# Block plane with adjustable mouth

**Who and why**
- Joiners, cabinetmakers and keen amateurs trim end grain, chamfer edges and fit doors and drawers with one hand while the other holds the work.
- They change between fine and coarse cuts many times a day. They want a small plane that resets by feel.

**What it must do**
- Cut both across end grain and along the grain.
- Set the cut from fully withdrawn to 0.4 mm, with one turn or stroke of the control changing it by no more than 0.2 mm.
- Keep adjusting as the blade is sharpened shorter.
- Tilt the edge at least 1° each way to bring it parallel to the sole.
- Close the mouth to 0.6 mm or less for a 0.05 mm shaving, and open it to at least 3 mm for a 0.4 mm cut.
- Allow every setting, and taking the blade out for honing, without tools.

**Size and mass**
- At most 190 mm long, 60 mm wide and 65 mm high, controls included.
- At most 800 g.
- Blade 41.3 mm (1 5/8 in) wide, to suit the honing guides our dealers stock.

**Loads and surroundings**
- Cutting force up to 150 N; palm push 200 N; forefinger push 100 N, forward and down.
- Locking controls are tightened by hand to 1 N·m.
- Unheated workshops and site boxes: dust, resin, damp hands. Owners wipe their tools with oil.
- Metric ISO threads.

**Business**
- 20,000 a year.
- Shelf price about 120 dollars; factory cost under 55 dollars.
- We are a mid-sized hand-tool maker with press, machine, heat-treatment and finishing shops. Outside suppliers offer forging, moulding, sintering, iron and light-metal casting, wire parts, springs and standard fasteners.

**Design reasoning**

## Getting the blade low enough for a palm

The cut pushes the blade back with up to 150 N, and the palm pushes the plane forward with 200 N. The first choice is how the blade lies. Bevel down on a 45° bed, a blade under the 65 mm height limit can be only 92 mm long before anything holds it, and its end points into the palm. Bevel up on a shallow bed, it lies under the hand.

I weigh beds of 12° and 20°. With a 25° bevel they cut at 37° and 45°. The lower angle suits end grain, but the brief also wants work along the grain, where a steeper edge tears less. The iron behind the mouth matters too. The mouth opening reaches 3.5 mm behind the edge line, so the bed starts 1.3 mm thick at 20° but only 0.7 mm at 12°. I take 20°.

The sole is 160 × 51 mm, with 48 mm ahead of the edge. The blade is 2.2 mm thick and 111 mm long. It rests on a ramp about 22 mm long behind the mouth and on a post further back, both on one plane, so one milling pass cuts both.

## Holding it with fingers alone

A cap hooks under the head of a fixed M6 fulcrum screw, 45.5 mm up the bed. An M10 × 1 clamp screw, 23.5 mm further back, presses on the blade over the post and rocks the cap's nose down near the edge. With friction of 0.15, 1 N·m works on an effective arm of 1.35 mm, so the clamp screw gives about 740 N. The nose gets 740 × 23.5 / 32.5 = 535 N, and the fulcrum screw carries the sum, about 1.3 kN.

Friction under the blade is then 1275 × 0.15 = 190 N. The cut pushes along the bed with 150 × cos 20° = 141 N, so the clamp holds it.

The cap sees 740 N × 23.5 mm = 17.4 N·m at its keyhole. I want a deep section there, so its underside lies only 0.5 mm above the blade, which leaves 5.3 mm of iron under the screw's head. I estimate 85 MPa nominal and 160 MPa at the slot's end, against a yield point of 250 MPa for the cap's spheroidal iron. Oil can lower the friction to 0.10; the screw then gives about 1050 N and the slot's end sees about 230 MPa. That is too close for an estimate, so this stress has to be worked out in full, and the cap deepened there if it yields.

## Fine depth, and a blade that gets shorter

A 1 mm pitch screw pushing the blade directly gives 0.34 mm of cut per turn, too coarse for the brief. A 0.5 mm pitch gives 0.17 mm, but that screw lies along the bed and needs a sliding nut with its own guide. I prefer an upright M7 × 1 stud with a brass wheel whose rim carries a forked lever. The lever's arms are 22.7 and 10 mm, so a turn moves the edge about 0.15 mm. It is one blanking on one pin, which suits the cost aim.

The lever's tooth stands in a cross groove under the blade. It swings 13° each way, so it moves the blade 2 × 10 × sin 13° = 4.5 mm, or 4.3 mm after play. A 0.4 mm cut needs 1.2 mm of that. Grooves at 2.55 mm pitch therefore leave one that gives both a withdrawn edge and a full cut at any length. Six grooves cover about 13 mm of sharpening.

The blade's slot sets the same limit. Its rear end is 63 mm from the edge, and a fully withdrawn new blade brings it to 65.75 mm. The clamp screw's tip starts at 66 mm, so the slot can't grow backwards.

## Squaring the edge and closing the mouth

Set screws through the side walls could tilt the blade, but they need a key. Instead a lateral lever turns on the fulcrum screw, under the blade. A disc 10 mm ahead of the pivot pushes the side of the slot. Swinging the lever 5.5° turns the blade about 1.5° on its bed, where it meets the walls. The bed's flanks open by 1.5° each to let it turn about its edge.

For the mouth I could move the bed, but it carries the clamp and the depth drive. Moving the sole ahead of the edge is simpler: a 4 mm plate slides under the toe, drawn up by a brass knob. Pushed by hand alone, 4 mm of travel is hard to set finely. So the knob's stem passes through an eccentric slot in a small lever. The lever swings 64°, and its tab, about 30 mm from the pin, moves roughly 8 mm for each millimetre of mouth.

## Iron, strip, bar and wire

Milling the body from a 160 × 51 × 31 mm steel block starts with 2.0 kg, most of it scrap. Sand-cast grey iron gives the walls, ribs and bosses at once, within the mass limit. It asks for 1.5° of draft, 2 mm root fillets, machining stock, and a riser on each tapped boss, since the 4 mm floor is too thin to feed them. Plate and cap are cast too, the plate in grey iron and the cap in spheroidal iron EN-GJS-400-15. In grey iron the cap could crack from about 1.6 N·m, so a tool on the clamp screw could break it, and it could give way under the palm and free the blade. Spheroidal iron bends before it breaks, but costs more and is harder to feed in the mould. The cap is annealed, since walls of 3.6 mm can chill hard and brittle. Body and cap are painted on their cast faces; the plate and the body's sole and sides are ground and oiled. Plate and recess are each ground to 4 mm, not as matched pairs, which saves handling and allows a step of about 0.02 mm.

All three levers are blanked from 1.5 mm strip. Mouth and lateral levers are mild steel from progressive dies, nickel plated. The depth lever is hardened C45, since its tooth sees about 300 MPa if clamp friction is ignored. The blade is O1 tool steel, blanked, grooved soft, hardened to 60 HRC and ground. Knob, wheel and clamp screw are turned from free-cutting brass bar. Fulcrum screw, lateral disc and mouth pin are cold headed, and the stud is thread rolled from wire. The one catalogue part is the depth lever's 3 × 10 mm grooved pin, ISO 8745.

## Putting it together

The stud goes into the heel boss with thread locker, and the wheel runs down it. The depth lever stands in the post's slot with its fork on the rim, and its pin is pressed in. Next come the mouth plate, the mouth lever with its riveted pin, and the knob. The lateral lever, with its disc riveted in, is held over its boss while the fulcrum screw runs through it. Blade, cap and clamp screw follow.

## What the brief gets

Size is met as drawn: about 173 mm long with the lateral lever's tail and the mouth plate fully forward, 51 mm wide and 55 mm high, against 190, 60 and 65 mm. Mass is met only as drawn, at 725 g against 800 g; it has to be added up again with the wider body that the tilt needs. Blade width is met at 41.3 mm, and the threads are metric.

Cut range is met: a new blade goes from 0.9 mm inside the sole to 0.56 mm below it, and at least 0.4 mm remains at every length down to about 13 mm of wear. The step of 0.15 mm per turn is met, against 0.2 mm. The tilt is missed: the blade turns 1.5° each way on its bed, but on a 20° slope that tips the edge only about 0.5° against the sole. It needs 1° / sin 20° = 2.9° of turn each way, so before release the walls and the bed's flanks must open further, the blade's slot must clear the fulcrum screw, its grooves must be longer to clear the depth lever's tooth, and the lateral lever must push further. The new widths have to be worked out, with the body kept within 60 mm, and a wider body adds to the 725 g. The mouth isn't yet shown to be met: it closes to about 0.4 mm at a 0.05 mm shaving and opens to 3.4 mm at a 0.4 mm cut, each give or take 0.2 mm of play. That uses up the 0.6 mm limit and nearly reaches the 3 mm one, so the tolerances of the plate's edge, the pin's hole and the lever's slot must be summed before release, and the slot's throw lengthened if they don't fit. All settings and blade removal are free of tools.

The clamp holds the 150 N cut by the sum above. The palm's 200 N has 181 N along the bed, just within the same 190 N of friction, and the fulcrum screw's shank backs it up. The forefinger's 100 N has 71 N forward, against about 120 N of friction at the locked plate. These sums, 1 N·m on both locks, and the 45° cut across and along the grain are to be tested. Damp is to be tested too, as are dust and resin in the depth drive and the mouth's slide; the bare iron and the blade rely on the owner's oil.

Factory cost is not costed; before release it has to be worked out at 20,000 a year against the 55 dollars. Casting, blanked levers, headed wire parts and separate grinding serve it.

I accept these weak spots:
- Thirteen millimetres of blade life is short for a plane kept for decades.
- Play in the depth drive takes about 0.8 turn to reverse near a full cut, and almost a whole turn when withdrawn; I estimate 1.3 turns if every piece is at its loose end.
- The cap starts to yield at the slot's end from about 1.6 N·m, or 1.1 N·m when oiled, so a tool on the clamp screw can bend it, and so can a firm hand when it is oiled.
- With only 0.5 mm under the cap, the fulcrum screw's height is set for each casting.
- The lateral lever has three turns of thread, half of them in a collar with a 0.75 mm wall. The lever bends if forced against a tight clamp, and it sits 8.5° off centre with the blade straight.
- The finger hollows leave about 1.8 mm of wall, and the mouth pin's hole has 2.1 mm of iron behind it.

The model doesn't yet have the changes needed before release for the tilt: it still has the parts that limit the blade's turn to 1.5° each way.

design.py (build123d, millimetres) builds the pieces and their assembly, and ends with product, the parts list, where each made piece names the folder of its shop programs. Its other words: bodies: what moves as one, the first standing still; joins: how the copies of a body hold; joints: a tree, each at 0 in the pose drawn; after: joints that move first; holds_by: the pair that keeps a setting, or hand, or load; stops: copies that meet at the end of a range; couples: gears, screws, belts and cables; order: each copy with the way it comes from, and how far; show: about six seconds of the product at work; set: formed after fitting; comes_out: pulls right out; digs: goes into the ground; yearly: how many are made in a year; spec: the ratings, loads, sizes and flows of such a product; turn: leaves its place by turning.

FILE: design.py
"""Standard-angle block plane with adjustable mouth. The heel is at x = 0, the sole at z = 0."""

from functools import cache
from math import asin, cos, degrees, radians, sin, tan

from build123d import *


# Body
LENGTH, WIDTH, END_SAG = 160, 51, 6
FLOOR, WALL, WALL_ROUND = 4, 3.7, 2.1
WALL_LINE = [(-6, 7), (6, 7.3), (20, 8.4), (40, 13.5), (60, 23.7), (70, 29), (82, 31.3), (100, 26), (120, 16.5), (140, 10.5), (154, 8.8), (165, 8.5)]
HOLLOW_X, HOLLOW_Z, HOLLOW_L, HOLLOW_H, HOLLOW_DEPTH, HOLLOW_LIFT = 81.5, 15, 36, 21, 1.6, 1  # part of an ellipsoid, whose centre lies the lift outside the wall
DRAFT, STOCK, ROOT = 1.5, 2, 2  # of the castings: draft, machining stock, root fillets
EDGE_X, BED_ANGLE, BED_LENGTH = 112, 20, 26
BED_W, BED_FLARE = 41.5, 1.5  # the bed's flanks guide the blade at its edge and open toward the heel, so that it can slew
MOUTH_X, MOUTH_L, MOUTH_W, MOUTH_H, MOUTH_R = 108.5, 10, 43, 5.5, 2  # the corners have the cutter's radius
RIB_X, RIB_T, RIB_Z, RIB_BLEND = 117.7, 3.5, 13.5, 1.5
DECK_Z, BAND_W, BAND_H = 7.5, 7, 0.8
PAD_Z, PAD_W, PAD_REACH = 14, 20, 26
POCKET_W, POCKET_Z, STEM_SLOT = 13.5, 11, 6.5
BOSS_X, BOSS_D, CROSS_RIB_Z = 68, 14, 10
BOSS_N = -4.2  # leaves the lateral lever one pitch of room under the blade, wherever its thread starts
POST_X, POST_L, POST_W = 41.5, 15, 9
LUG_X, LUG_L, LUG_Z = 25.5, 5, 20
SAW_D, SAW_W, SAW_Z, SAW_END = 50, 1.8, 11, 44  # slot for the depth lever
TAP_LEAD = 1.5  # a tap stops so far above a blind hole's floor, and the screw as far above the tap
HEEL_BOSS_D, HEEL_BOSS_Z, STUD_HOLE = 11.5, 10, 9

# Blade. On the bed, u runs from the cutting edge to the tail and n stands square to the bed.
BLADE_L, BLADE_W, BLADE_T, BEVEL, TAIL_SAG = 111, 41.3, 2.2, 25, 17  # the width of a 1 5/8 in block plane iron
SLOT_U, SLOT_L, SLOT_W = 45, 36, 10.5  # ends ahead of the clamp screw's tip, and clears disc and fulcrum screw in every groove
GROOVES, FIRST_GROOVE, GROOVE_PITCH = 6, 73.5, 2.55  # the depth lever's stroke covers one pitch plus the whole range of cut
GROOVE_W, GROOVE_L, GROOVE_DEPTH, GROOVE_CORNER = 1.75, 10, 1.2, 0.75

# Cap
CAP_W, CAP_UNDER, CAP_WALL = 41, 2.7, 3.6  # the underside lies close over the blade, for a deep section at the keyhole
NOSE_U, NOSE_LAND, NOSE_H = 11, 4, 5.5
DOME_U, DOME_TOP, DOME_R = 83.5, 29.5, 29
RIM_LINE, RIM_ROUND = [(19, 8.5), (45, 10.5), (62, 11.8), (77, 16), (90, 24.5), (97, 33)], 1.2
PANEL_U, PANEL_N, PANEL_W, NOSE_N = 29, 7.3, 32.5, 7.7
WAIST_U, BRIDGE_U, BRIDGE_W = 58, 76, 24
LABEL_U, LABEL_L, LABEL_W, LABEL_DEPTH = 22.5, 7.5, 27, 0.5
CHEQUER_PITCH, CHEQUER_H = 2.2, 0.25
KEY_U, KEY_D, KEY_SLOT, BEAD_W, BEAD_N = 36.5, 10.5, 6.5, 1.5, 8
KIDNEY_R, KIDNEY_W, KIDNEY_SWEEP = 11, 4, 60
CAP_BOSS_D, CAP_BOSS_N = 16, CAP_UNDER + 10  # the boss is high enough for one diameter of thread

# Clamp screw (M10 x 1) and fulcrum screw (M6)
CLAMP_U, CLAMP_D, CLAMP_PITCH, CLAMP_L = 69, 10, 1, 16.5
CLAMP_HEAD_D, CLAMP_HEAD_H, CLAMP_CROWN = 20, 6.5, 0.6
CLAMP_NECK_D, CLAMP_NECK_L = 8.5, 2
CLAMP_TIP_D, CLAMP_CUP_D, CLAMP_TAPER = 6, 4, 1  # a cup point, which bears on solid blade behind the slot
FULCRUM_U, FULCRUM_D, FULCRUM_L, FULCRUM_THREAD, FULCRUM_HOLE = 45.5, 6, 18.5, 13, 9.8
HEAD_D, HEAD_RIM, HEAD_H, HEAD_SLOT, HEAD_SLOT_DEPTH, HEAD_TURN = 9.8, 1.2, 3.3, 1.4, 2, 53

# Lateral lever and its disc
STRIP, TAIL_FLAT = 1.5, 0.5  # of all three levers; half the flat at the tip of a tail
LATERAL_N, LATERAL_W, LATERAL_BOW, LATERAL_POSE = -1.7, 6.5, 16, 8.5  # with the blade straight, the tail lies beside the stud
EYE_D, COLLAR_D, COLLAR_H = 14, FULCRUM_D + STRIP, 1.5  # the eye has a drawn collar, tapped to run on the fulcrum screw
TAIL_START = 65.5  # the tail bends down clear of the wheel at its highest
TAIL_BENDS = [(6, 25, 3), (9, 60, 12)]  # inner radius, angle, straight after it
DISC_ARM, DISC_D, DISC_T, DISC_EDGE = 10, 10.3, 2.2, 0.4  # the disc stands ahead of the fulcrum screw
DISC_SHANK, DISC_RIVET_D, DISC_RIVET_H, RIVET_PLAY = 4.1, 5.5, 1, 0.1  # setting swells a rivet's shank by its play

# Depth lever, wheel and stud (M7)
PIVOT_U, PIVOT_N, PIVOT_D, PIVOT_L, PIVOT_PLAY = 74, -9.5, 3, 10, 0.07
TOOTH_ARM, TOOTH_D, TOOTH_TIP, TOOTH_NECK, TOOTH_ROOT = 10, 1.6, 10.5, 1.5, 8.8  # a round tooth, blanked to +-0.05, keeps its play in the groove at every tilt
FORK_ARM, FORK_SWING, FORK_POSE = 22.7, 13, 4.6  # its mean arm; its tilt each way from the middle, and as set
FORK_Z, FORK_GAP, FORK_TIP, FORK_CROWN, FORK_ROOT = 7.2, 3.2, -25.3, -23, -19  # from the pin; the gap is blanked to +-0.05
PRONG_W, PRONG_SLOPE, CROWN_R, CROWN_SLOPE = 2.5, 4, 3, 22  # the lower prong is crowned, so that the fork hugs the rim at every tilt
LEVER_NOSE, LEVER_FOOT, LEVER_HEEL, LEVER_RISE = 7.4, 4, -16, 1.85  # the nose and heel are its stops
STUD_X, STUD_D, STUD_PITCH, STUD_L, STUD_TOP, STUD_CROWN = 6.5, 7, 1, 30, 34, 0.6
WHEEL_Z, WHEEL_D, WHEEL_T, WHEEL_EDGE = 25.4, 23, 3, 0.3  # the wheel stands low enough to feed a full cut before the fork nears the blade
HUB_D, HUB_TOP, HUB_UNDER = 9.5, 4.5, 3
RECESS_R, RECESS_W, RECESS_ROUND, RECESS_DEPTH = 7.4, 5, 2, 0.6

# Mouth plate, lever, pin and knob (M6)
PLATE_X, PLATE_PLAY = 116, 0.08
PLATE_T = 4
PLATE_BOSS_D, PLATE_BOSS_Z, PLATE_HOLE = 12, 10.5, 9.3
PIN_X, PIN_D, PIN_L, PIN_HOLE, PIN_PLAY, PIN_SHANK, PIN_HEAD_D, PIN_HEAD_H, PIN_EDGE = 121.5, 3, 6, 6.5, 0.1, 2.4, 4.8, 1.6, 0.3  # the pin is slim, as it stands close to the pad's rear face
CAM_OPEN, CAM_SET, CAM_SHUT, CAM_SWING, MOUTH_POSE = 16.5, 16, 12.5, 32, 24  # the slot's radii about the pin, and angles
CAM_SLOT, LOOP_W, EAR_D, NECK_W = 6.3, 13, 8.4, 5.5
TAB_W, TAB_START, TAB_BENDS = 6.5, PAD_REACH + 0.5, [(6, 30, 3.5)]
KNOB_D, KNOB_H, KNOB_RIM, KNOB_NECK_D, KNOB_NECK_H, KNOB_FLARE = 21.5, 12, 2.6, 10.5, 4.5, 8
DISH_D, DISH_DEPTH, DISH_POINT_D = 18.5, 4.8, 6  # the dish starts from a drill point
STEM_D, STEM_L, STEM_THREAD = 6, 11, 8
CHAMFER, THREAD_LEAD, KNURL_DEPTH = 0.5, 0.7, 0.35
KNOB_KNURLS, WHEEL_KNURLS, CLAMP_KNURLS, KNURL_SLANT = 56, 54, 40, 30

BED = Plane((EDGE_X, 0, 0), (-cos(radians(BED_ANGLE)), 0, sin(radians(BED_ANGLE))), (sin(radians(BED_ANGLE)), 0, cos(radians(BED_ANGLE))))
PIVOT = BED.from_local_coords((PIVOT_U, 0, PIVOT_N))
KNOB_X = PIN_X + CAM_SET
END_R = ((WIDTH / 2) ** 2 + END_SAG**2) / (2 * END_SAG)
SLIDE_X, SLIDE = PIN_X + (CAM_OPEN + CAM_SHUT) / 2, CAM_OPEN - CAM_SHUT
GROOVE_U = [FIRST_GROOVE + k * GROOVE_PITCH for k in range(GROOVES)]
FULCRUM_TAP, STUD_TAP = FULCRUM_HOLE - TAP_LEAD, STUD_HOLE - TAP_LEAD
HOLLOW_RIM = cos(asin(HOLLOW_LIFT / (HOLLOW_LIFT + HOLLOW_DEPTH)))
HOLLOW_AXES = (HOLLOW_L / 2 / HOLLOW_RIM, HOLLOW_LIFT + HOLLOW_DEPTH, HOLLOW_H / 2 / HOLLOW_RIM)
KNURL_CUTTER = 1.5 * KNURL_DEPTH / sin(radians(45))
LEAN = tan(radians(DRAFT))
ON_FLOOR = (Align.CENTER, Align.CENTER, Align.MIN)
HANGING = (Align.CENTER, Align.CENTER, Align.MAX)


def polar(radius, angle):
    return radius * cos(radians(angle)), radius * sin(radians(angle))


def rounded(corners):
    """A face from corners (x, y, radius)."""
    with BuildSketch() as shape:
        with BuildLine():
            Polyline([corner[:2] for corner in corners], close=True)
        make_face()
        for x, y, radius in corners:
            if radius:
                fillet(shape.vertices().sort_by_distance((x, y, 0))[0], radius)
    return shape.sketch


def level(piece, z):
    """The faces of a piece that lie flat at height z, the largest last."""
    return piece.faces().filter_by(Plane.XY).filter_by_position(Axis.Z, z - 0.01, z + 0.01).sort_by(SortBy.AREA)


def sole_outline(grow=0):
    """The sole with its round ends."""
    half = WIDTH / 2 + grow
    with BuildSketch() as outline:
        with BuildLine():
            heel = ThreePointArc((END_SAG - grow, half), (-grow, 0), (END_SAG - grow, -half))
            toe = ThreePointArc((LENGTH - END_SAG + grow, -half), (LENGTH + grow, 0), (LENGTH - END_SAG + grow, half))
            Line(heel @ 1, toe @ 0)
            Line(toe @ 1, heel @ 0)
        make_face()
    return outline.sketch


def bent_tail(start, bends, width):
    """The tail of a strip that lies on z = 0: bent down from x = start on, with a round end."""
    with BuildPart() as tail:
        plane = Plane.XY.shift_origin((start, 0, 0))
        for radius, angle, straight in bends:
            axis = Axis(plane.from_local_coords((0, 0, -radius)), plane.y_dir)
            with BuildSketch(Plane(plane.origin, plane.y_dir, plane.x_dir)):
                Rectangle(width, STRIP, align=(Align.CENTER, Align.MIN))
            revolve(axis=axis, revolution_arc=angle)
            plane = Plane(plane.location * Pos(0, 0, -radius) * Rot(0, angle, 0) * Pos(0, 0, radius))
            end_r = width / 2 - TAIL_FLAT if (radius, angle, straight) == bends[-1] else 0
            with BuildSketch(plane):
                add(rounded([(0, -width / 2, 0), (straight, -width / 2, end_r), (straight, width / 2, end_r), (0, width / 2, 0)]))
            extrude(amount=STRIP)
            plane = plane.shift_origin(plane.from_local_coords((straight, 0, 0)))
    return tail.part


@cache
def body_casting():
    """The body as it leaves the sand."""
    inner, outer, high = WIDTH / 2 - WALL, WIDTH / 2 + STOCK + 0.4, 40
    across = inner + WALL / 2
    bed_z = lambda x: (EDGE_X - x) * tan(radians(BED_ANGLE)) + STOCK
    with BuildPart() as casting:
        # Sole and humped walls
        with BuildSketch(Plane.YZ.offset(WALL_LINE[0][0])):
            half = [(outer, -STOCK, 0), (outer - high * LEAN, high, 0), (inner + (high - FLOOR) * LEAN, high, 0), (inner, FLOOR, ROOT)]
            add(rounded(half + [(-y, z, r) for y, z, r in reversed(half)]))
        extrude(amount=WALL_LINE[-1][0] - WALL_LINE[0][0])
        with BuildSketch(Plane.XZ):
            with BuildLine():
                top = Spline(WALL_LINE)
                Polyline(top @ 1, (WALL_LINE[-1][0], 2 * high), (WALL_LINE[0][0], 2 * high), top @ 0)
            make_face()
        extrude(amount=WIDTH, both=True, mode=Mode.SUBTRACT)
        fillet([e for e in casting.edges() if e.length > LENGTH and e.geom_type != GeomType.LINE], WALL_ROUND)
        # Screw boss, post, lug and heel boss: middle, length and width at the top, corner radius, height
        for x, length, width, corner, z in (
            (BOSS_X, BOSS_D, BOSS_D, 0, bed_z(BOSS_X - BOSS_D / 2)),
            (POST_X, POST_L, POST_W, ROOT, bed_z(POST_X - POST_L / 2)),
            (LUG_X, LUG_L, POST_W, ROOT, LUG_Z),
            (STUD_X, HEEL_BOSS_D, HEEL_BOSS_D, 0, HEEL_BOSS_Z),
        ):
            foot = 2 * (z - FLOOR) * LEAN
            with BuildSketch(Plane.XY.offset(FLOOR)), Locations((x, 0)):
                RectangleRounded(length + foot, width + foot, corner + foot / 2) if corner else Circle((width + foot) / 2)
            extrude(amount=z - FLOOR, taper=DRAFT)
        fillet([e for w in level(casting, FLOOR)[-1].inner_wires() for e in w.edges()], ROOT)
        fillet(level(casting, LUG_Z).edges() + level(casting, HEEL_BOSS_Z).edges(), 1.2)
        # Toe deck with its pad, and the raised band along the toe
        with Locations((RIB_X + 1, 0, 0)):
            Box(LENGTH + 4 - RIB_X, 2 * across, DECK_Z, align=(Align.MIN, Align.CENTER, Align.MIN))
        with BuildSketch(Plane.XY.offset(DECK_Z)) as pad:
            with Locations((PIN_X, 0)):
                Circle(PAD_REACH)
            with Locations((RIB_X, 0)):
                Rectangle(2 * PAD_REACH, PAD_W, align=(Align.MIN, Align.CENTER), mode=Mode.INTERSECT)
            fillet(pad.vertices().group_by(Axis.X)[-1], 3)
        extrude(amount=PAD_Z + STOCK - DECK_Z, taper=DRAFT)
        fillet([e for e in level(casting, DECK_Z)[-1].edges() if RIB_X + 2 < e.center().X < LENGTH - BAND_W and abs(e.center().Y) < PAD_W], ROOT)
        with BuildSketch(Plane.XY.offset(DECK_Z)):
            with Locations((LENGTH, 0)):
                Rectangle(40, 2 * across)
            with Locations((-BAND_W, 0)):
                add(sole_outline(), mode=Mode.SUBTRACT)
        extrude(amount=BAND_H, taper=30)
        # From wall to wall: the ramp for the bed, the rib across the screw boss, and the rib before the mouth
        ramp_x, rib_x, foot_z, deck_z = BED.from_local_coords((BED_LENGTH, 0, 0)).X, RIB_X + RIB_T, FLOOR - 0.1, DECK_Z - 0.1
        cross_rib = [(RIB_T / 2 + 4, 0, 0), (RIB_T / 2 + 4, foot_z, 0), (RIB_T / 2 + 0.5, foot_z, ROOT), (RIB_T / 2, CROSS_RIB_Z, 1.5)]
        for corners in (
            [(ramp_x - 5, 0, 0), (ramp_x - 5, foot_z, 0), (ramp_x - 1, foot_z, ROOT), (ramp_x, bed_z(ramp_x), 1), (EDGE_X, bed_z(EDGE_X), 0), (EDGE_X, 0, 0)],
            [(BOSS_X + x, z, r) for x, z, r in cross_rib] + [(BOSS_X - x, z, r) for x, z, r in reversed(cross_rib)],
            [(RIB_X - 4, 0, 0), (RIB_X - 4, foot_z, 0), (RIB_X + (foot_z - DECK_Z) * LEAN, foot_z, ROOT), (RIB_X + (RIB_Z - DECK_Z) * LEAN, RIB_Z, 1.2),
             (rib_x, RIB_Z, 1.2), (rib_x + 0.5, deck_z, ROOT), (rib_x + 4, deck_z, 0), (rib_x + 4, 0, 0)],
        ):
            with BuildSketch(Plane.XZ.offset(-across)):
                add(rounded(corners))
            extrude(amount=2 * across)
        # The front rib blends into the walls
        fillet([e for e in level(casting, RIB_Z).edges() if abs(e.center().Y) > inner], RIB_BLEND)
        # Boss and post slope with the bed, and the ends are round
        with BuildSketch(BED.offset(STOCK)):
            with Locations((FULCRUM_U + 20, 0)):
                Rectangle(70, 2 * POST_W)
        extrude(amount=10, mode=Mode.SUBTRACT)
        with BuildSketch(Plane.XY.offset(-STOCK)):
            add(sole_outline(STOCK + 1))
        extrude(amount=high, taper=DRAFT, mode=Mode.INTERSECT)
    return casting.part


def bed_flank(u):
    """Half the bed's width."""
    return BED_W / 2 + u * tan(radians(BED_FLARE))


def make_body():
    with BuildPart() as body:
        add(body_casting())
        # Sole, sides and ends
        extrude(sole_outline(), 40, mode=Mode.INTERSECT)
        # Finger hollows
        with BuildPart(mode=Mode.PRIVATE) as hollow:
            Sphere(1)
            scale(by=HOLLOW_AXES)
        with Locations([(HOLLOW_X, side * (WIDTH / 2 + HOLLOW_LIFT), HOLLOW_Z) for side in (1, -1)]):
            add(hollow.part, mode=Mode.SUBTRACT)
        # Mouth, and the recess, pocket and slot in which the mouth plate slides
        with BuildSketch():
            with Locations((MOUTH_X, 0)):
                RectangleRounded(MOUTH_L, MOUTH_W, MOUTH_R, align=(Align.MIN, Align.CENTER))
        extrude(amount=MOUTH_H, mode=Mode.SUBTRACT)
        with Locations((EDGE_X, 0)):
            Box(LENGTH, MOUTH_W, PLATE_T, align=(Align.MIN, Align.CENTER, Align.MIN), mode=Mode.SUBTRACT)
        for width, depth in ((POCKET_W, POCKET_Z), (STEM_SLOT, PAD_Z + STOCK)):
            with BuildSketch():
                with Locations((SLIDE_X, 0)):
                    SlotCenterToCenter(SLIDE, width)
            extrude(amount=depth, mode=Mode.SUBTRACT)
        # Top of the toe pad, with the hole for the mouth lever's pin
        with Locations((PIN_X + PAD_REACH / 2, 0, PAD_Z)):
            Box(2 * PAD_REACH, PAD_W + 2, 2 * STOCK, align=ON_FLOOR, mode=Mode.SUBTRACT)
        with Locations((PIN_X, 0, PAD_Z)):
            Hole((PIN_D + PIN_PLAY) / 2, PIN_HOLE)
        # Bed and post top in one plane; below it the top of the boss, with the fulcrum screw's thread
        with BuildSketch(BED):
            Polygon([(u, side * bed_flank(u)) for u, side in ((0, -1), (BED_LENGTH + 6, -1), (BED_LENGTH + 6, 1), (0, 1))], align=None)
        extrude(amount=8, mode=Mode.SUBTRACT)
        for u, length, n in ((BED_LENGTH, 64, 0), (FULCRUM_U - 10, 22, BOSS_N)):
            with Locations(BED * Pos(u, 0, n)):
                Box(length, 2 * POST_W, 8, align=(Align.MIN, Align.CENTER, Align.MIN), mode=Mode.SUBTRACT)
        with Locations(BED * Pos(FULCRUM_U, 0, BOSS_N)):
            Hole(FULCRUM_D / 2, FULCRUM_HOLE)
        # Slot through post and lug, hole for the depth lever's pin, and the stud's thread
        with BuildSketch(Plane.XZ):
            with Locations(((LUG_X - LUG_L + SAW_END) / 2, SAW_Z + SAW_D / 2)):
                SlotCenterToCenter(SAW_END - LUG_X + LUG_L, SAW_D)
        extrude(amount=SAW_W / 2, both=True, mode=Mode.SUBTRACT)
        with Locations(Pos(PIVOT) * Rot(X=90)):
            Cylinder(PIVOT_D / 2, 2 * POST_W, mode=Mode.SUBTRACT)
        with Locations((STUD_X, 0, HEEL_BOSS_Z)):
            Hole(STUD_D / 2, STUD_HOLE)
    return body.part


def plate_outline():
    """The mouth plate from above, about the knob's axis."""
    with BuildSketch() as outline:
        with Locations((-KNOB_X, 0)):
            add(sole_outline())
        with Locations((PLATE_X - KNOB_X, 0)):
            Rectangle(LENGTH, MOUTH_W - PLATE_PLAY, align=(Align.MIN, Align.CENTER), mode=Mode.INTERSECT)
    return outline.sketch


def make_mouth_plate():
    with BuildPart() as plate:
        extrude(plate_outline(), PLATE_T)
        Cylinder(PLATE_BOSS_D / 2, PLATE_BOSS_Z, align=ON_FLOOR)
        with Locations((0, 0, PLATE_BOSS_Z)):
            Hole(STEM_D / 2, PLATE_HOLE)
    return plate.part


def blade_outline():
    """The blade's blank, with the cutting edge on x = 0."""
    half = BLADE_W / 2
    with BuildSketch() as outline:
        with BuildLine():
            tail = Spline((BLADE_L - TAIL_SAG, -half), (BLADE_L, 0), (BLADE_L - TAIL_SAG, half))
            Polyline(tail @ 1, (0, half), (0, -half), tail @ 0)
        make_face()
        with Locations((SLOT_U, 0)):
            SlotOverall(SLOT_L, SLOT_W, mode=Mode.SUBTRACT)
    return outline.sketch


def make_blade():
    with BuildPart() as blade:
        extrude(blade_outline(), BLADE_T)
        with Locations(Rot(Y=-BEVEL)):
            Box(20, WIDTH, 5, align=ON_FLOOR, mode=Mode.SUBTRACT)
        with BuildSketch():
            with Locations([(u, 0) for u in GROOVE_U]):
                RectangleRounded(GROOVE_W, GROOVE_L, GROOVE_CORNER)
        extrude(amount=GROOVE_DEPTH, mode=Mode.SUBTRACT)
    return blade.part


def dome(wall, front):
    """The cap's outer form, or the room one wall inside it: a vault from u = front, with a round end."""
    centre = Vector(CAP_W / 2, CAP_UNDER) - polar(DOME_R, 2 * DRAFT)
    radius, top = DOME_R - wall, DOME_TOP - 1.3 * wall - 1
    foot, crown = ((centre.X + (radius**2 - (n - centre.Y) ** 2) ** 0.5, n) for n in (CAP_UNDER, top))
    with BuildPart() as form:
        with BuildSketch(Plane.YZ.offset(DOME_U)) as half:
            with BuildLine():
                RadiusArc(foot, crown, -radius)
                Polyline(crown, (0, top), (0, CAP_UNDER), foot)
            make_face()
        revolve(axis=Axis((DOME_U, 0, 0), (0, 0, -1)), revolution_arc=180)
        extrude(half.sketch, front - DOME_U)
        extrude(half.sketch.mirror(Plane.XZ), DOME_U - front, dir=(-1, 0, 0))
    return form.part

def keyhole(grow=0):
    with BuildSketch() as hole:
        with Locations((KEY_U, 0)):
            Circle(KEY_D / 2 + grow)
        SlotCenterPoint(((KEY_U + FULCRUM_U) / 2, 0), (FULCRUM_U, 0), KEY_SLOT + 2 * grow)
    return hole.sketch


def kidney(grow=0):
    with BuildSketch() as slot:
        with BuildLine(mode=Mode.PRIVATE):
            middle = CenterArc((CLAMP_U, 0), KIDNEY_R, 180 - KIDNEY_SWEEP / 2, KIDNEY_SWEEP)
        SlotArc(middle, KIDNEY_W + 2 * grow)
    return slot.sketch


def cap_boss():
    with BuildPart() as boss:
        with Locations((CLAMP_U, 0, CAP_UNDER)):
            Cone(CAP_BOSS_D / 2 + 0.8, CAP_BOSS_D / 2, CAP_BOSS_N - CAP_UNDER, align=ON_FLOOR)
        fillet(boss.edges().sort_by(Axis.Z)[-1], 1.5)
    return boss.part

@cache
def cap_form():
    """The cap without its hollow and holes."""
    with BuildPart() as form:
        add(dome(0, NOSE_U))
        with BuildSketch(Plane.XZ):
            with BuildLine():
                rim = Spline(RIM_LINE)
                nose = TangentArc(rim @ 0, (NOSE_U, NOSE_H), tangent=-(rim % 0))
                Polyline(nose @ 1, (0, NOSE_H), (0, 40), (RIM_LINE[-1][0], 40), rim @ 1)
            make_face()
        extrude(amount=CAP_W, both=True, mode=Mode.SUBTRACT)
        fillet([e for e in form.edges() if e.geom_type == GeomType.BSPLINE], RIM_ROUND)
        # Flat of the nose with its label field, and the sunk panel between the side ribs
        for u, inset, depth, taper in ((0, 0, 15, -2 * DRAFT), (PANEL_U, 0.1, PANEL_N - NOSE_N, 20)):
            with BuildSketch(Plane.XY.offset(NOSE_N)):
                half = [(u, PANEL_W / 2 - inset, 1), (WAIST_U, PANEL_W / 2 - inset, 20), (BRIDGE_U + 2, BRIDGE_W / 2 - inset, 1)]
                add(rounded([(x, -y, r) for x, y, r in half] + half[::-1]))
            extrude(amount=depth, taper=taper, mode=Mode.SUBTRACT)
        with BuildSketch(Plane.XY.offset(NOSE_N)):
            with Locations((LABEL_U, 0)):
                RectangleRounded(LABEL_L, LABEL_W, 1)
        extrude(amount=-LABEL_DEPTH, taper=30, mode=Mode.SUBTRACT)
        # Beads round keyhole and kidney slot
        with Locations((0, 0, PANEL_N)):
            for u, d in ((KEY_U, KEY_D + 2 * BEAD_W), (FULCRUM_U, HEAD_D + BEAD_W)):
                with Locations((u, 0)):
                    Cone(d / 2 + 0.3, d / 2 - 0.3, BEAD_N - PANEL_N, align=ON_FLOOR)
        with BuildSketch(Plane.XY.offset(PANEL_N)):
            add(kidney(BEAD_W + 0.3))
        extrude(amount=BEAD_N - PANEL_N, taper=30)
        # Clamp screw's boss with its root fillet
        add(cap_boss())
        with BuildSketch(Plane.XZ.shift_origin((CLAMP_U, 0, PANEL_N - 0.1))):
            r = CAP_BOSS_D / 2
            add(rounded([(0, 0, 0), (r + 4, 0, 0), (r + 4, 0.05, 0), (r + 0.7, 0.05, ROOT), (r, 3, 0), (0, 3, 0)]))
        revolve(axis=Axis((CLAMP_U, 0, 0), (0, 0, 1)))
        # Chequering on what is left of the panel
        panel = level(form, PANEL_N)[-1]
        reach = int(PANEL_W / CHEQUER_PITCH)
        spots = [Vector(PANEL_U + i * CHEQUER_PITCH / 2, j * CHEQUER_PITCH / 2, PANEL_N) for i in range(2 * reach) for j in range(-reach, reach + 1) if (i + j) % 2]
        with BuildPart(mode=Mode.PRIVATE) as peak:
            with BuildSketch():
                RegularPolygon(CHEQUER_PITCH / 2 - 0.1, 4)
            extrude(amount=CHEQUER_H, taper=66)
        with Locations([p for p in spots if panel.is_inside(p) and min(w.distance_to(p) for w in panel.wires()) > CHEQUER_PITCH / 2]):
            add(peak.part)
    return form.part


def make_cap():
    with BuildPart() as cap:
        add(cap_form())
        add(dome(CAP_WALL, BRIDGE_U), mode=Mode.SUBTRACT)
        add(cap_boss())
        with Locations((NOSE_U, 0, BLADE_T)):
            Box(NOSE_LAND, CAP_W - 1, CAP_UNDER - BLADE_T, align=(Align.MIN, Align.CENTER, Align.MIN))
        with BuildSketch():
            add(keyhole())
            add(kidney())
            with Locations((CLAMP_U, 0)):
                Circle(CLAMP_D / 2)
        extrude(amount=CAP_BOSS_N, mode=Mode.SUBTRACT)
    return cap.part


def knurl_grooves(diameter, z, height, count, slant):
    """One family of knurl grooves round the z axis, leaning by slant."""
    with BuildPart() as grooves:
        with Locations((0, 0, z)), PolarLocations(diameter / 2 + KNURL_DEPTH / 2, count), Locations(Rot(X=slant)):
            Box(KNURL_CUTTER, KNURL_CUTTER, height / cos(radians(slant)), rotation=(0, 0, 45))
    return grooves.part


def crown_arc(radius, rim, top):
    """The dome of a head, from its top out to its rim."""
    return Edge.make_tangent_arc((0, top), (1, 0), (radius, rim))


def make_clamp_screw():
    """The tip is at z = 0."""
    r, head_r, neck_r, top = CLAMP_D / 2, CLAMP_HEAD_D / 2, CLAMP_NECK_D / 2, CLAMP_L + CLAMP_HEAD_H
    with BuildPart() as screw:
        with BuildSketch(Plane.XZ):
            with BuildLine():
                Polyline(
                    (0, top + CLAMP_CROWN), (0, CLAMP_CUP_D / 2), (CLAMP_CUP_D / 2, 0), (CLAMP_TIP_D / 2, 0), (r, CLAMP_TAPER), (r, CLAMP_L - CLAMP_NECK_L), (neck_r, CLAMP_L - CLAMP_NECK_L),
                    (neck_r, CLAMP_L), (head_r - CHAMFER, CLAMP_L), (head_r, CLAMP_L + CHAMFER), (head_r, top - CHAMFER), (head_r - CHAMFER, top),
                )
                add(crown_arc(head_r - CHAMFER, top, top + CLAMP_CROWN))
            make_face()
        revolve()
        for slant in (KNURL_SLANT, -KNURL_SLANT):
            add(knurl_grooves(CLAMP_HEAD_D, top - CLAMP_HEAD_H / 2, CLAMP_HEAD_H + 1, CLAMP_KNURLS, slant), mode=Mode.SUBTRACT)
    return screw.part


def dish_arc():
    """The knob's dish, from the 140 degree drill point in its middle out to the rim."""
    start = (DISH_POINT_D / 2, KNOB_H - DISH_DEPTH + DISH_POINT_D / 2 * tan(radians(20)))
    return Edge.make_tangent_arc(start, polar(1, 20), (DISH_D / 2, KNOB_H))


def make_front_knob():
    """The shoulder is at z = 0."""
    r, neck, stem = KNOB_D / 2, KNOB_NECK_D / 2, STEM_D / 2
    with BuildPart() as knob:
        with BuildSketch(Plane.XZ):
            with BuildLine():
                add(dish_arc())
                shank = Polyline(dish_arc() @ 0, (0, KNOB_H - DISH_DEPTH), (0, -STEM_L), (stem - THREAD_LEAD, -STEM_L), (stem, THREAD_LEAD - STEM_L), (stem, 0), (neck, 0), (neck, KNOB_NECK_H))
                rim = Polyline((r - CHAMFER, KNOB_H - KNOB_RIM - CHAMFER), (r, KNOB_H - KNOB_RIM), (r, KNOB_H - CHAMFER), (r - CHAMFER, KNOB_H), (DISH_D / 2, KNOB_H))
                RadiusArc(shank @ 1, rim @ 0, KNOB_FLARE)
            make_face()
        revolve()
        add(knurl_grooves(KNOB_D, KNOB_H - KNOB_RIM / 2, KNOB_RIM + 2, KNOB_KNURLS, 0), mode=Mode.SUBTRACT)
    return knob.part


def make_depth_wheel():
    """The middle of the rim is at z = 0."""
    with BuildPart() as wheel:
        Cylinder(WHEEL_D / 2, WHEEL_T)
        with Locations((0, 0, -HUB_UNDER)):
            Cylinder(HUB_D / 2, HUB_UNDER + HUB_TOP, align=ON_FLOOR)
        chamfer([e for e in wheel.edges().filter_by(GeomType.CIRCLE) if e.radius > HUB_D or abs(e.center().Z) > WHEEL_T / 2 + 0.1], WHEEL_EDGE)
        with BuildSketch(Plane.XZ):
            with Locations((RECESS_R, WHEEL_T / 2 - RECESS_DEPTH)):
                RectangleRounded(RECESS_W, RECESS_W, RECESS_ROUND, align=(Align.CENTER, Align.MIN))
        revolve(mode=Mode.SUBTRACT)
        Hole(STUD_D / 2)
        add(knurl_grooves(WHEEL_D, 0, WHEEL_T + 1, WHEEL_KNURLS, -KNURL_SLANT), mode=Mode.SUBTRACT)
    return wheel.part


def make_stud():
    r, end, rim = STUD_D / 2, STUD_D / 2 - THREAD_LEAD, STUD_L - STUD_CROWN
    with BuildPart() as stud:
        with BuildSketch(Plane.XZ):
            with BuildLine():
                Polyline((0, STUD_L), (0, 0), (end, 0), (r, THREAD_LEAD), (r, rim - THREAD_LEAD), (end, rim))
                add(crown_arc(end, rim, STUD_L))
            make_face()
        revolve()
    return stud.part


def make_fulcrum_screw():
    """The head's bearing face is at z = 0."""
    r = FULCRUM_D / 2
    with BuildPart() as screw:
        with BuildSketch(Plane.XZ):
            with BuildLine():
                Polyline((0, HEAD_H), (0, -FULCRUM_L), (r - THREAD_LEAD, -FULCRUM_L), (r, THREAD_LEAD - FULCRUM_L), (r, 0), (HEAD_D / 2, 0), (HEAD_D / 2, HEAD_RIM))
                add(crown_arc(HEAD_D / 2, HEAD_RIM, HEAD_H))
            make_face()
        revolve()
        with Locations((0, 0, HEAD_H)):
            Box(2 * HEAD_D, HEAD_SLOT, HEAD_SLOT_DEPTH, align=HANGING, mode=Mode.SUBTRACT)
    return screw.part


DISC_AT = polar(DISC_ARM, 180 - LATERAL_POSE)


def lateral_outline():
    """The lateral lever's flat part, about its eye: it bows round the post."""
    eye, half, bow, front = EYE_D / 2, LATERAL_W / 2, LATERAL_BOW, -DISC_ARM - EYE_D / 2
    with BuildSketch() as outline:
        add(rounded([
            (front, 1.5 - eye, 6), (eye, -eye - 0.5, 6), (eye, bow - LATERAL_W - 2, 4), (22, bow - LATERAL_W, 20), (49, bow - LATERAL_W, 16), (TAIL_START - 3, -half, 5), (TAIL_START, -half, 0),
            (TAIL_START, half, 0), (TAIL_START - 1, half, 2), (52, bow, 22), (4, bow, 25), (front, eye + 1, 6),
        ]))
        with Locations(DISC_AT):
            Circle(DISC_SHANK / 2, mode=Mode.SUBTRACT)
    return outline.sketch


def make_lateral_lever():
    with BuildPart() as lever:
        extrude(lateral_outline(), STRIP)
        add(bent_tail(TAIL_START, TAIL_BENDS, LATERAL_W))
        Cylinder(COLLAR_D / 2, COLLAR_H, align=HANGING)
        Hole(FULCRUM_D / 2)
    return lever.part


def make_lateral_disc():
    """As riveted, with the lever's top at z = 0."""
    with BuildPart() as disc:
        Cylinder(DISC_D / 2, DISC_T, align=ON_FLOOR)
        Cylinder(DISC_SHANK / 2, STRIP, align=HANGING)
        with Locations((0, 0, -STRIP)):
            Cylinder(DISC_RIVET_D / 2, DISC_RIVET_H, align=HANGING)
        ends = disc.edges().sort_by(Axis.Z)
        fillet([ends[0], ends[-1]], DISC_EDGE)
    return disc.part


def depth_outline():
    """The depth lever about its pin, in the middle of its swing and seen from the near side: nose, tooth, fork and heel."""
    tooth = lambda across, out, radius: (*tuple(Vector(across, out).rotate(Axis.Z, -BED_ANGLE))[:2], radius)
    upper = lambda x: FORK_Z + FORK_GAP / 2 + (x - FORK_CROWN) * tan(radians(PRONG_SLOPE))
    lower = lambda x: FORK_Z - FORK_GAP / 2 - CROWN_R + CROWN_R / cos(radians(CROWN_SLOPE)) - abs(x - FORK_CROWN) * tan(radians(CROWN_SLOPE))
    neck = TOOTH_NECK / 2
    with BuildSketch() as outline:
        with Locations(tooth(0, TOOTH_ARM, 0)[:2]):
            Circle(TOOTH_D / 2)
        Rectangle(TOOTH_ARM, 2 * TOOTH_TIP, rotation=-BED_ANGLE, mode=Mode.INTERSECT)
        add(rounded([
            (LEVER_NOSE, -LEVER_FOOT, 1), (LEVER_NOSE, 3, 2), tooth(neck, TOOTH_ROOT, 1.2), tooth(neck, TOOTH_ARM, 0), tooth(-neck, TOOTH_ARM, 0), tooth(-neck, TOOTH_ROOT, 0.8),
            (FORK_TIP, upper(FORK_ROOT) + PRONG_W + 0.7, 1.5), (FORK_TIP, upper(FORK_TIP), 1), (FORK_ROOT, upper(FORK_ROOT), 1),
            (FORK_ROOT, lower(FORK_ROOT), 1), (FORK_CROWN, lower(FORK_CROWN), CROWN_R), (FORK_TIP, lower(FORK_TIP), 1), (FORK_TIP, lower(FORK_TIP) - PRONG_W, 1.5),
            (LEVER_HEEL, -LEVER_RISE, 4), (-3, -LEVER_FOOT, 4),
        ]))
        Circle((PIVOT_D + PIVOT_PLAY) / 2, mode=Mode.SUBTRACT)
    return outline.sketch


def make_depth_lever():
    with BuildPart() as lever:
        extrude(depth_outline(), STRIP)
    return lever.part


def make_depth_pin():
    """ISO 8745 pin in a drilled hole. Half its length is grooved and grips one cheek of the post; the lever runs on the smooth part."""
    with BuildPart() as pin:
        Cylinder(PIVOT_D / 2, PIVOT_L, align=ON_FLOOR)
        chamfer(pin.edges().filter_by(GeomType.CIRCLE), PIN_EDGE)
    return pin.part


def mouth_outline():
    """The mouth lever's flat part, about its pin."""
    with BuildSketch() as outline:
        with BuildLine(mode=Mode.PRIVATE):
            cam = ThreePointArc(polar(CAM_OPEN, -CAM_SWING), polar(CAM_SET, -MOUTH_POSE), polar(CAM_SHUT, CAM_SWING))
        SlotArc(cam, LOOP_W)
        Circle(EAR_D / 2)
        Rectangle(CAM_SHUT, NECK_W, align=(Align.MIN, Align.CENTER))
        with Locations((CAM_SHUT, 0)):
            Rectangle(TAB_START - CAM_SHUT, TAB_W, align=(Align.MIN, Align.CENTER))
        fillet([v for v in outline.vertices() if abs(abs(v.Y) - TAB_W / 2) < 0.01 and CAM_SET < v.X < TAB_START - 1], 3)
        fillet([v for v in outline.vertices() if abs(abs(v.Y) - NECK_W / 2) < 0.01], 0.9)
        SlotArc(cam, CAM_SLOT, mode=Mode.SUBTRACT)
        Circle(PIN_SHANK / 2, mode=Mode.SUBTRACT)
    return outline.sketch


def make_mouth_lever():
    with BuildPart() as lever:
        extrude(mouth_outline(), STRIP)
        add(bent_tail(TAB_START, TAB_BENDS, TAB_W))
    return lever.part


def make_mouth_pin():
    """As riveted, with the shoulder at z = 0."""
    r = PIN_D / 2
    with BuildPart() as pin:
        with BuildSketch(Plane.XZ):
            with BuildLine():
                Polyline((0, STRIP + PIN_HEAD_H), (0, -PIN_L), (r - PIN_EDGE, -PIN_L), (r, PIN_EDGE - PIN_L), (r, 0), (PIN_SHANK / 2, 0), (PIN_SHANK / 2, STRIP), (PIN_HEAD_D / 2, STRIP))
                add(crown_arc(PIN_HEAD_D / 2, STRIP, STRIP + PIN_HEAD_H))
            make_face()
        revolve()
    return pin.part


def feed(tilt):
    """How far a new blade stands out along the bed at that tilt of the depth lever."""
    return TOOTH_ARM * sin(radians(tilt)) + FIRST_GROOVE - PIVOT_U


FEED = feed(FORK_POSE)

if __name__ == "__main__":
    on_bed = BED.location
    lateral_at = on_bed * Pos(FULCRUM_U, 0, LATERAL_N) * Rot(Z=LATERAL_POSE)
    assembly = Compound(children=[
        Location() * make_body(),  # Body-1
        Pos(KNOB_X, 0, 0) * make_mouth_plate(),  # Mouth plate-1
        Pos(PIN_X, 0, PAD_Z) * Rot(Z=MOUTH_POSE) * make_mouth_lever(),  # Mouth lever-1
        Pos(PIN_X, 0, PAD_Z) * make_mouth_pin(),  # Mouth pin-1
        Pos(KNOB_X, 0, PAD_Z + STRIP) * make_front_knob(),  # Front knob-1
        Pos(STUD_X, 0, STUD_TOP - STUD_L) * make_stud(),  # Stud-1
        Pos(STUD_X, 0, WHEEL_Z) * make_depth_wheel(),  # Depth wheel-1
        Pos(PIVOT) * Rot(Y=FORK_POSE) * Rot(X=90) * Pos(Z=-STRIP / 2) * make_depth_lever(),  # Depth lever-1
        Pos(PIVOT) * Rot(X=90) * Pos(Z=-PIVOT_L / 2) * make_depth_pin(),  # Depth pin-1
        lateral_at * make_lateral_lever(),  # Lateral lever-1
        lateral_at * Pos(*DISC_AT, STRIP) * make_lateral_disc(),  # Lateral disc-1
        on_bed * Pos(FULCRUM_U, 0, BEAD_N) * Rot(Z=HEAD_TURN) * make_fulcrum_screw(),  # Fulcrum screw-1
        on_bed * Pos(-FEED, 0, 0) * make_blade(),  # Blade-1
        on_bed * make_cap(),  # Cap-1
        on_bed * Pos(CLAMP_U, 0, BLADE_T) * make_clamp_screw(),  # Clamp screw-1
    ])


def thread(male, d, pitch, start, end):
    return {"male": male, "d": d, "pitch": pitch, "from": list(start), "to": list(end)}


UP, FORWARD, SQUARE = [0, 0, 1], -BED.x_dir, BED.z_dir
EDGE = BED.origin + FORWARD * FEED
FORK_RANGE = [-FORK_SWING - FORK_POSE, FORK_SWING - FORK_POSE]
FEED_RANGE = [feed(tilt) - FEED for tilt in (-FORK_SWING, FORK_SWING)]
FEED_RATIO = (FEED_RANGE[1] - FEED_RANGE[0]) / (2 * FORK_SWING)
FORK_RATIO = degrees(STUD_PITCH / FORK_ARM) / 360
WHEEL_RANGE = [tilt / FORK_RATIO for tilt in FORK_RANGE]
SLEW = 1.53  # each way, until the blade meets a wall
SLEW_RATIO = -DISC_ARM / (FULCRUM_U - DISC_ARM + FEED)
LATERAL_RANGE = [SLEW / SLEW_RATIO, -SLEW / SLEW_RATIO]
MOUTH_RANGE = [-CAM_SWING - MOUTH_POSE, CAM_SWING - MOUTH_POSE]
CAP_RANGE = [(FULCRUM_D - KEY_SLOT) / 2, FULCRUM_U - KEY_U + (KEY_D - FULCRUM_D) / 2]
EASED = 90  # a quarter turn frees a clamp, and the blade stays on the tooth
BLUE = "#2a3aa8 paint"

product = {
    "name": "Block plane",
    "yearly": 20000,
    "pieces": {
        "Body": {"folder": "body", "material": "cast iron", "finish": "steel", "inside": BLUE, "threads": [  # machined faces are bare iron, all cast faces blue
            thread(False, STUD_D, STUD_PITCH, (STUD_X, 0, HEEL_BOSS_Z), (STUD_X, 0, HEEL_BOSS_Z - STUD_TAP)),
            thread(False, FULCRUM_D, 1, BED.from_local_coords((FULCRUM_U, 0, BOSS_N)), BED.from_local_coords((FULCRUM_U, 0, BOSS_N - FULCRUM_TAP)))]},
        "Mouth plate": {"folder": "mouth_plate", "material": "cast iron", "finish": "steel", "threads": [thread(False, STEM_D, 1, (0, 0, PLATE_BOSS_Z), (0, 0, PLATE_BOSS_Z - PLATE_HOLE + TAP_LEAD))]},
        "Mouth lever": {"folder": "mouth_lever", "material": "steel DC01", "finish": "nickel"},
        "Mouth pin": {"folder": "mouth_pin", "material": "cold-heading steel C10C", "finish": "zinc steel", "set": True},
        "Front knob": {"folder": "front_knob", "material": "brass C360", "finish": "brass", "threads": [thread(True, STEM_D, 1, (0, 0, -STEM_L), (0, 0, STEM_THREAD - STEM_L))]},
        "Stud": {"folder": "stud", "material": "cold-heading steel C10C", "finish": "zinc steel", "threads": [thread(True, STUD_D, STUD_PITCH, (0, 0, 0), (0, 0, STUD_L - STUD_CROWN))]},
        "Depth wheel": {"folder": "depth_wheel", "material": "brass C360", "finish": "brass", "threads": [thread(False, STUD_D, STUD_PITCH, (0, 0, -HUB_UNDER), (0, 0, HUB_TOP))]},
        "Depth lever": {"folder": "depth_lever", "material": "steel C45", "finish": "blackened steel"},
        "Depth pin": {"bought": f"half-length taper grooved pin {PIVOT_D} x {PIVOT_L}, ISO 8745", "material": "free-cutting steel 11SMnPb30", "finish": "steel", "grams": 0.55},  # drawn without its three ridges, 0.15 over size
        "Lateral lever": {"folder": "lateral_lever", "material": "steel DC01", "finish": "nickel", "threads": [thread(False, FULCRUM_D, 1, (0, 0, -COLLAR_H), (0, 0, STRIP))]},
        "Lateral disc": {"folder": "lateral_disc", "material": "cold-heading steel C10C", "finish": "zinc steel", "set": True},
        "Fulcrum screw": {"folder": "fulcrum_screw", "material": "cold-heading steel C10C", "finish": "nickel", "threads": [thread(True, FULCRUM_D, 1, (0, 0, -FULCRUM_L), (0, 0, FULCRUM_THREAD - FULCRUM_L))]},
        "Blade": {"folder": "blade", "material": "tool steel O1", "finish": "steel"},
        "Cap": {"folder": "cap", "material": "cast iron EN-GJS-400-15", "finish": BLUE, "threads": [thread(False, CLAMP_D, CLAMP_PITCH, (CLAMP_U, 0, CAP_UNDER), (CLAMP_U, 0, CAP_BOSS_N))]},  # spheroidal iron, annealed: it bends before it breaks
        "Clamp screw": {"folder": "clamp_screw", "material": "brass C360", "finish": "brass", "threads": [thread(True, CLAMP_D, CLAMP_PITCH, (0, 0, 0), (0, 0, CLAMP_L - CLAMP_NECK_L))]},
    },

    "bodies": {
        "frame": ["Body-1", "Stud-1", "Depth pin-1", "Fulcrum screw-1"],  # the fulcrum screw is set for height with a screwdriver, and the cap's pull holds it
        "cap": ["Cap-1"],
        "clamp screw": ["Clamp screw-1"],
        "wheel": ["Depth wheel-1"],
        "depth lever": ["Depth lever-1"],
        "blade": ["Blade-1"],
        "lateral lever": ["Lateral lever-1", "Lateral disc-1"],
        "plate": ["Mouth plate-1"],
        "knob": ["Front knob-1"],
        "mouth lever": ["Mouth lever-1", "Mouth pin-1"],
    },
    "joins": [
        ["Stud-1", "Body-1", "glue"],  # screwed in with thread locker
        ["Depth pin-1", "Body-1", "press"],
        ["Lateral disc-1", "Lateral lever-1", "stake"],
        ["Mouth pin-1", "Mouth lever-1", "stake"],
    ],

    "joints": [
        # Drawn back to its keyhole the cap lifts off, and the blade after it
        {"name": "cap", "type": "slide", "on": "frame", "moves": "cap", "at": BED.from_local_coords((FULCRUM_U, 0, BEAD_N)), "axis": BED.x_dir, "range": CAP_RANGE, "after": {"clamp": EASED}, "holds_by": ["Fulcrum screw-1", "Cap-1"]},
        {"name": "clamp", "type": "screw", "on": "cap", "moves": "clamp screw", "at": BED.from_local_coords((CLAMP_U, 0, CAP_BOSS_N)), "axis": SQUARE, "pitch": CLAMP_PITCH, "range": [0, 360 * (CAP_BOSS_N - BLADE_T) / CLAMP_PITCH], "comes_out": True},
        {"name": "depth", "type": "screw", "on": "frame", "moves": "wheel", "at": [STUD_X, 0, WHEEL_Z], "axis": UP, "pitch": STUD_PITCH, "range": WHEEL_RANGE, "after": {"clamp": EASED}},
        {"name": "fork", "type": "hinge", "on": "frame", "moves": "depth lever", "at": PIVOT, "axis": [0, 1, 0], "range": FORK_RANGE},
        # The blade slews about its edge, where the bed's flanks guide it; ground shorter, it is laid in the next groove
        {"name": "blade", "type": "turn-slide", "on": "frame", "moves": "blade", "at": EDGE, "axis": FORWARD, "about": SQUARE,
         "range": {"slide": FEED_RANGE, "turn": [-SLEW, SLEW]}, "after": {"clamp": EASED}, "holds_by": ["Clamp screw-1", "Blade-1"]},
        {"name": "lateral", "type": "screw", "on": "frame", "moves": "lateral lever", "at": BED.from_local_coords((FULCRUM_U, 0, LATERAL_N)), "axis": SQUARE, "pitch": 1, "range": LATERAL_RANGE, "after": {"clamp": EASED}},
        {"name": "mouth", "type": "slide", "on": "frame", "moves": "plate", "at": [KNOB_X, 0, 0], "axis": [1, 0, 0], "range": [CAM_SHUT - CAM_SET, CAM_OPEN - CAM_SET], "after": {"lock": EASED}, "holds_by": ["Front knob-1", "Mouth lever-1"]},
        {"name": "lock", "type": "screw", "on": "plate", "moves": "knob", "at": [KNOB_X, 0, PAD_Z], "axis": UP, "pitch": 1, "range": [0, 360 * (PLATE_BOSS_Z + STEM_L - PAD_Z - STRIP)], "comes_out": True},
        # With the blade set deeper than drawn, the plate meets the edge before the slot ends
        {"name": "eccentric", "type": "hinge", "on": "frame", "moves": "mouth lever", "at": [PIN_X, 0, PAD_Z], "axis": UP, "range": MOUTH_RANGE, "after": {"lock": EASED}, "holds_by": ["Front knob-1", "Mouth lever-1"]},
    ],
    "couples": [
        {"follows": "fork", "drive": "depth", "ratio": FORK_RATIO, "between": ["Depth lever-1", "Depth wheel-1"]},
        {"follows": "blade.slide", "drive": "fork", "ratio": FEED_RATIO, "between": ["Blade-1", "Depth lever-1"]},
        {"follows": "blade.turn", "drive": "lateral", "ratio": SLEW_RATIO, "between": ["Blade-1", "Lateral disc-1"]},
        {"follows": "mouth", "drive": "eccentric", "ratio": SLIDE / (2 * CAM_SWING), "between": ["Front knob-1", "Mouth lever-1"]},
    ],
    "stops": [
        {"joint": "clamp", "at": 0, "between": ["Clamp screw-1", "Blade-1"]},
        {"joint": "lock", "at": 0, "between": ["Front knob-1", "Mouth lever-1"]},
        *({"joint": "cap", "at": end, "between": ["Cap-1", "Fulcrum screw-1"]} for end in CAP_RANGE),
        *({"joint": "depth", "at": end, "between": ["Depth lever-1", "Body-1"]} for end in WHEEL_RANGE),
        *({"joint": "lateral", "at": end, "between": ["Blade-1", "Body-1"]} for end in LATERAL_RANGE),
        *({"joint": "eccentric", "at": end, "between": ["Mouth lever-1", "Front knob-1"]} for end in MOUTH_RANGE),
    ],
    "order": [
        {"put": ["Body-1"]},
        {"put": ["Stud-1"], "from": UP, "travel": 20},
        {"put": ["Depth wheel-1"], "from": UP, "travel": 20},
        {"put": ["Depth lever-1"], "path": [[4, 0, 0], [0, 0, 30]]},
        {"put": ["Depth pin-1"], "from": [0, -1, 0], "travel": 35},
        {"put": ["Mouth plate-1"], "from": [0, 0, -1], "travel": 20},
        {"group": "mouth lever", "steps": [{"put": ["Mouth lever-1"]}, {"put": ["Mouth pin-1"], "from": [0, 0, -1], "travel": 10}]},
        {"put": ["@mouth lever"], "from": UP, "travel": 25},
        {"put": ["Front knob-1"], "from": UP, "travel": 25},
        {"group": "lateral lever", "steps": [{"put": ["Lateral lever-1"]}, {"put": ["Lateral disc-1"], "from": SQUARE, "travel": 10}]},
        {"put": ["@lateral lever"], "from": SQUARE, "travel": 45},
        {"put": ["Fulcrum screw-1"], "from": SQUARE, "travel": 35},
        {"put": ["Blade-1"], "path": [SQUARE * 3, BED.x_dir, SQUARE * 30]},
        {"put": ["Cap-1"], "path": [BED.x_dir * (FULCRUM_U - KEY_U), SQUARE * 30]},
        {"put": ["Clamp screw-1"], "from": SQUARE, "travel": 35},
    ],
    "digs": ["Blade-1"],  # the edge stands below the sole and goes into the wood
    "show": [
        {"move": {"clamp": EASED}, "seconds": 0.5},
        {"move": {"lateral": -5}, "seconds": 0.4},
        {"move": {"lateral": 5}, "seconds": 0.6},
        {"move": {"lateral": 0}, "seconds": 0.4},
        {"move": {"depth": -1800}, "seconds": 1.2},
        {"move": {"depth": 180}, "seconds": 0.9},
        {"move": {"clamp": 0}, "seconds": 0.5},
        {"move": {"lock": EASED}, "seconds": 0.5},
        {"move": {"eccentric": -42}, "seconds": 1},
        {"move": {"lock": 0}, "seconds": 0.5},
    ],
    "spec": {"size": [None, WIDTH, None], "grams": 725, "loads": [
        {"on": "Blade-1", "newtons": 150, "way": [-1, 0, 0], "at": EDGE},
        {"on": "Cap-1", "newtons": 200, "way": [1, 0, -1]},
        {"on": "Front knob-1", "newtons": 100, "way": [1, 0, -1]},
        {"joint": "clamp", "newton_metres": 1},
        {"joint": "lock", "newton_metres": 1},
        {"joint": "depth", "newton_metres": 0.5},
    ]},
}
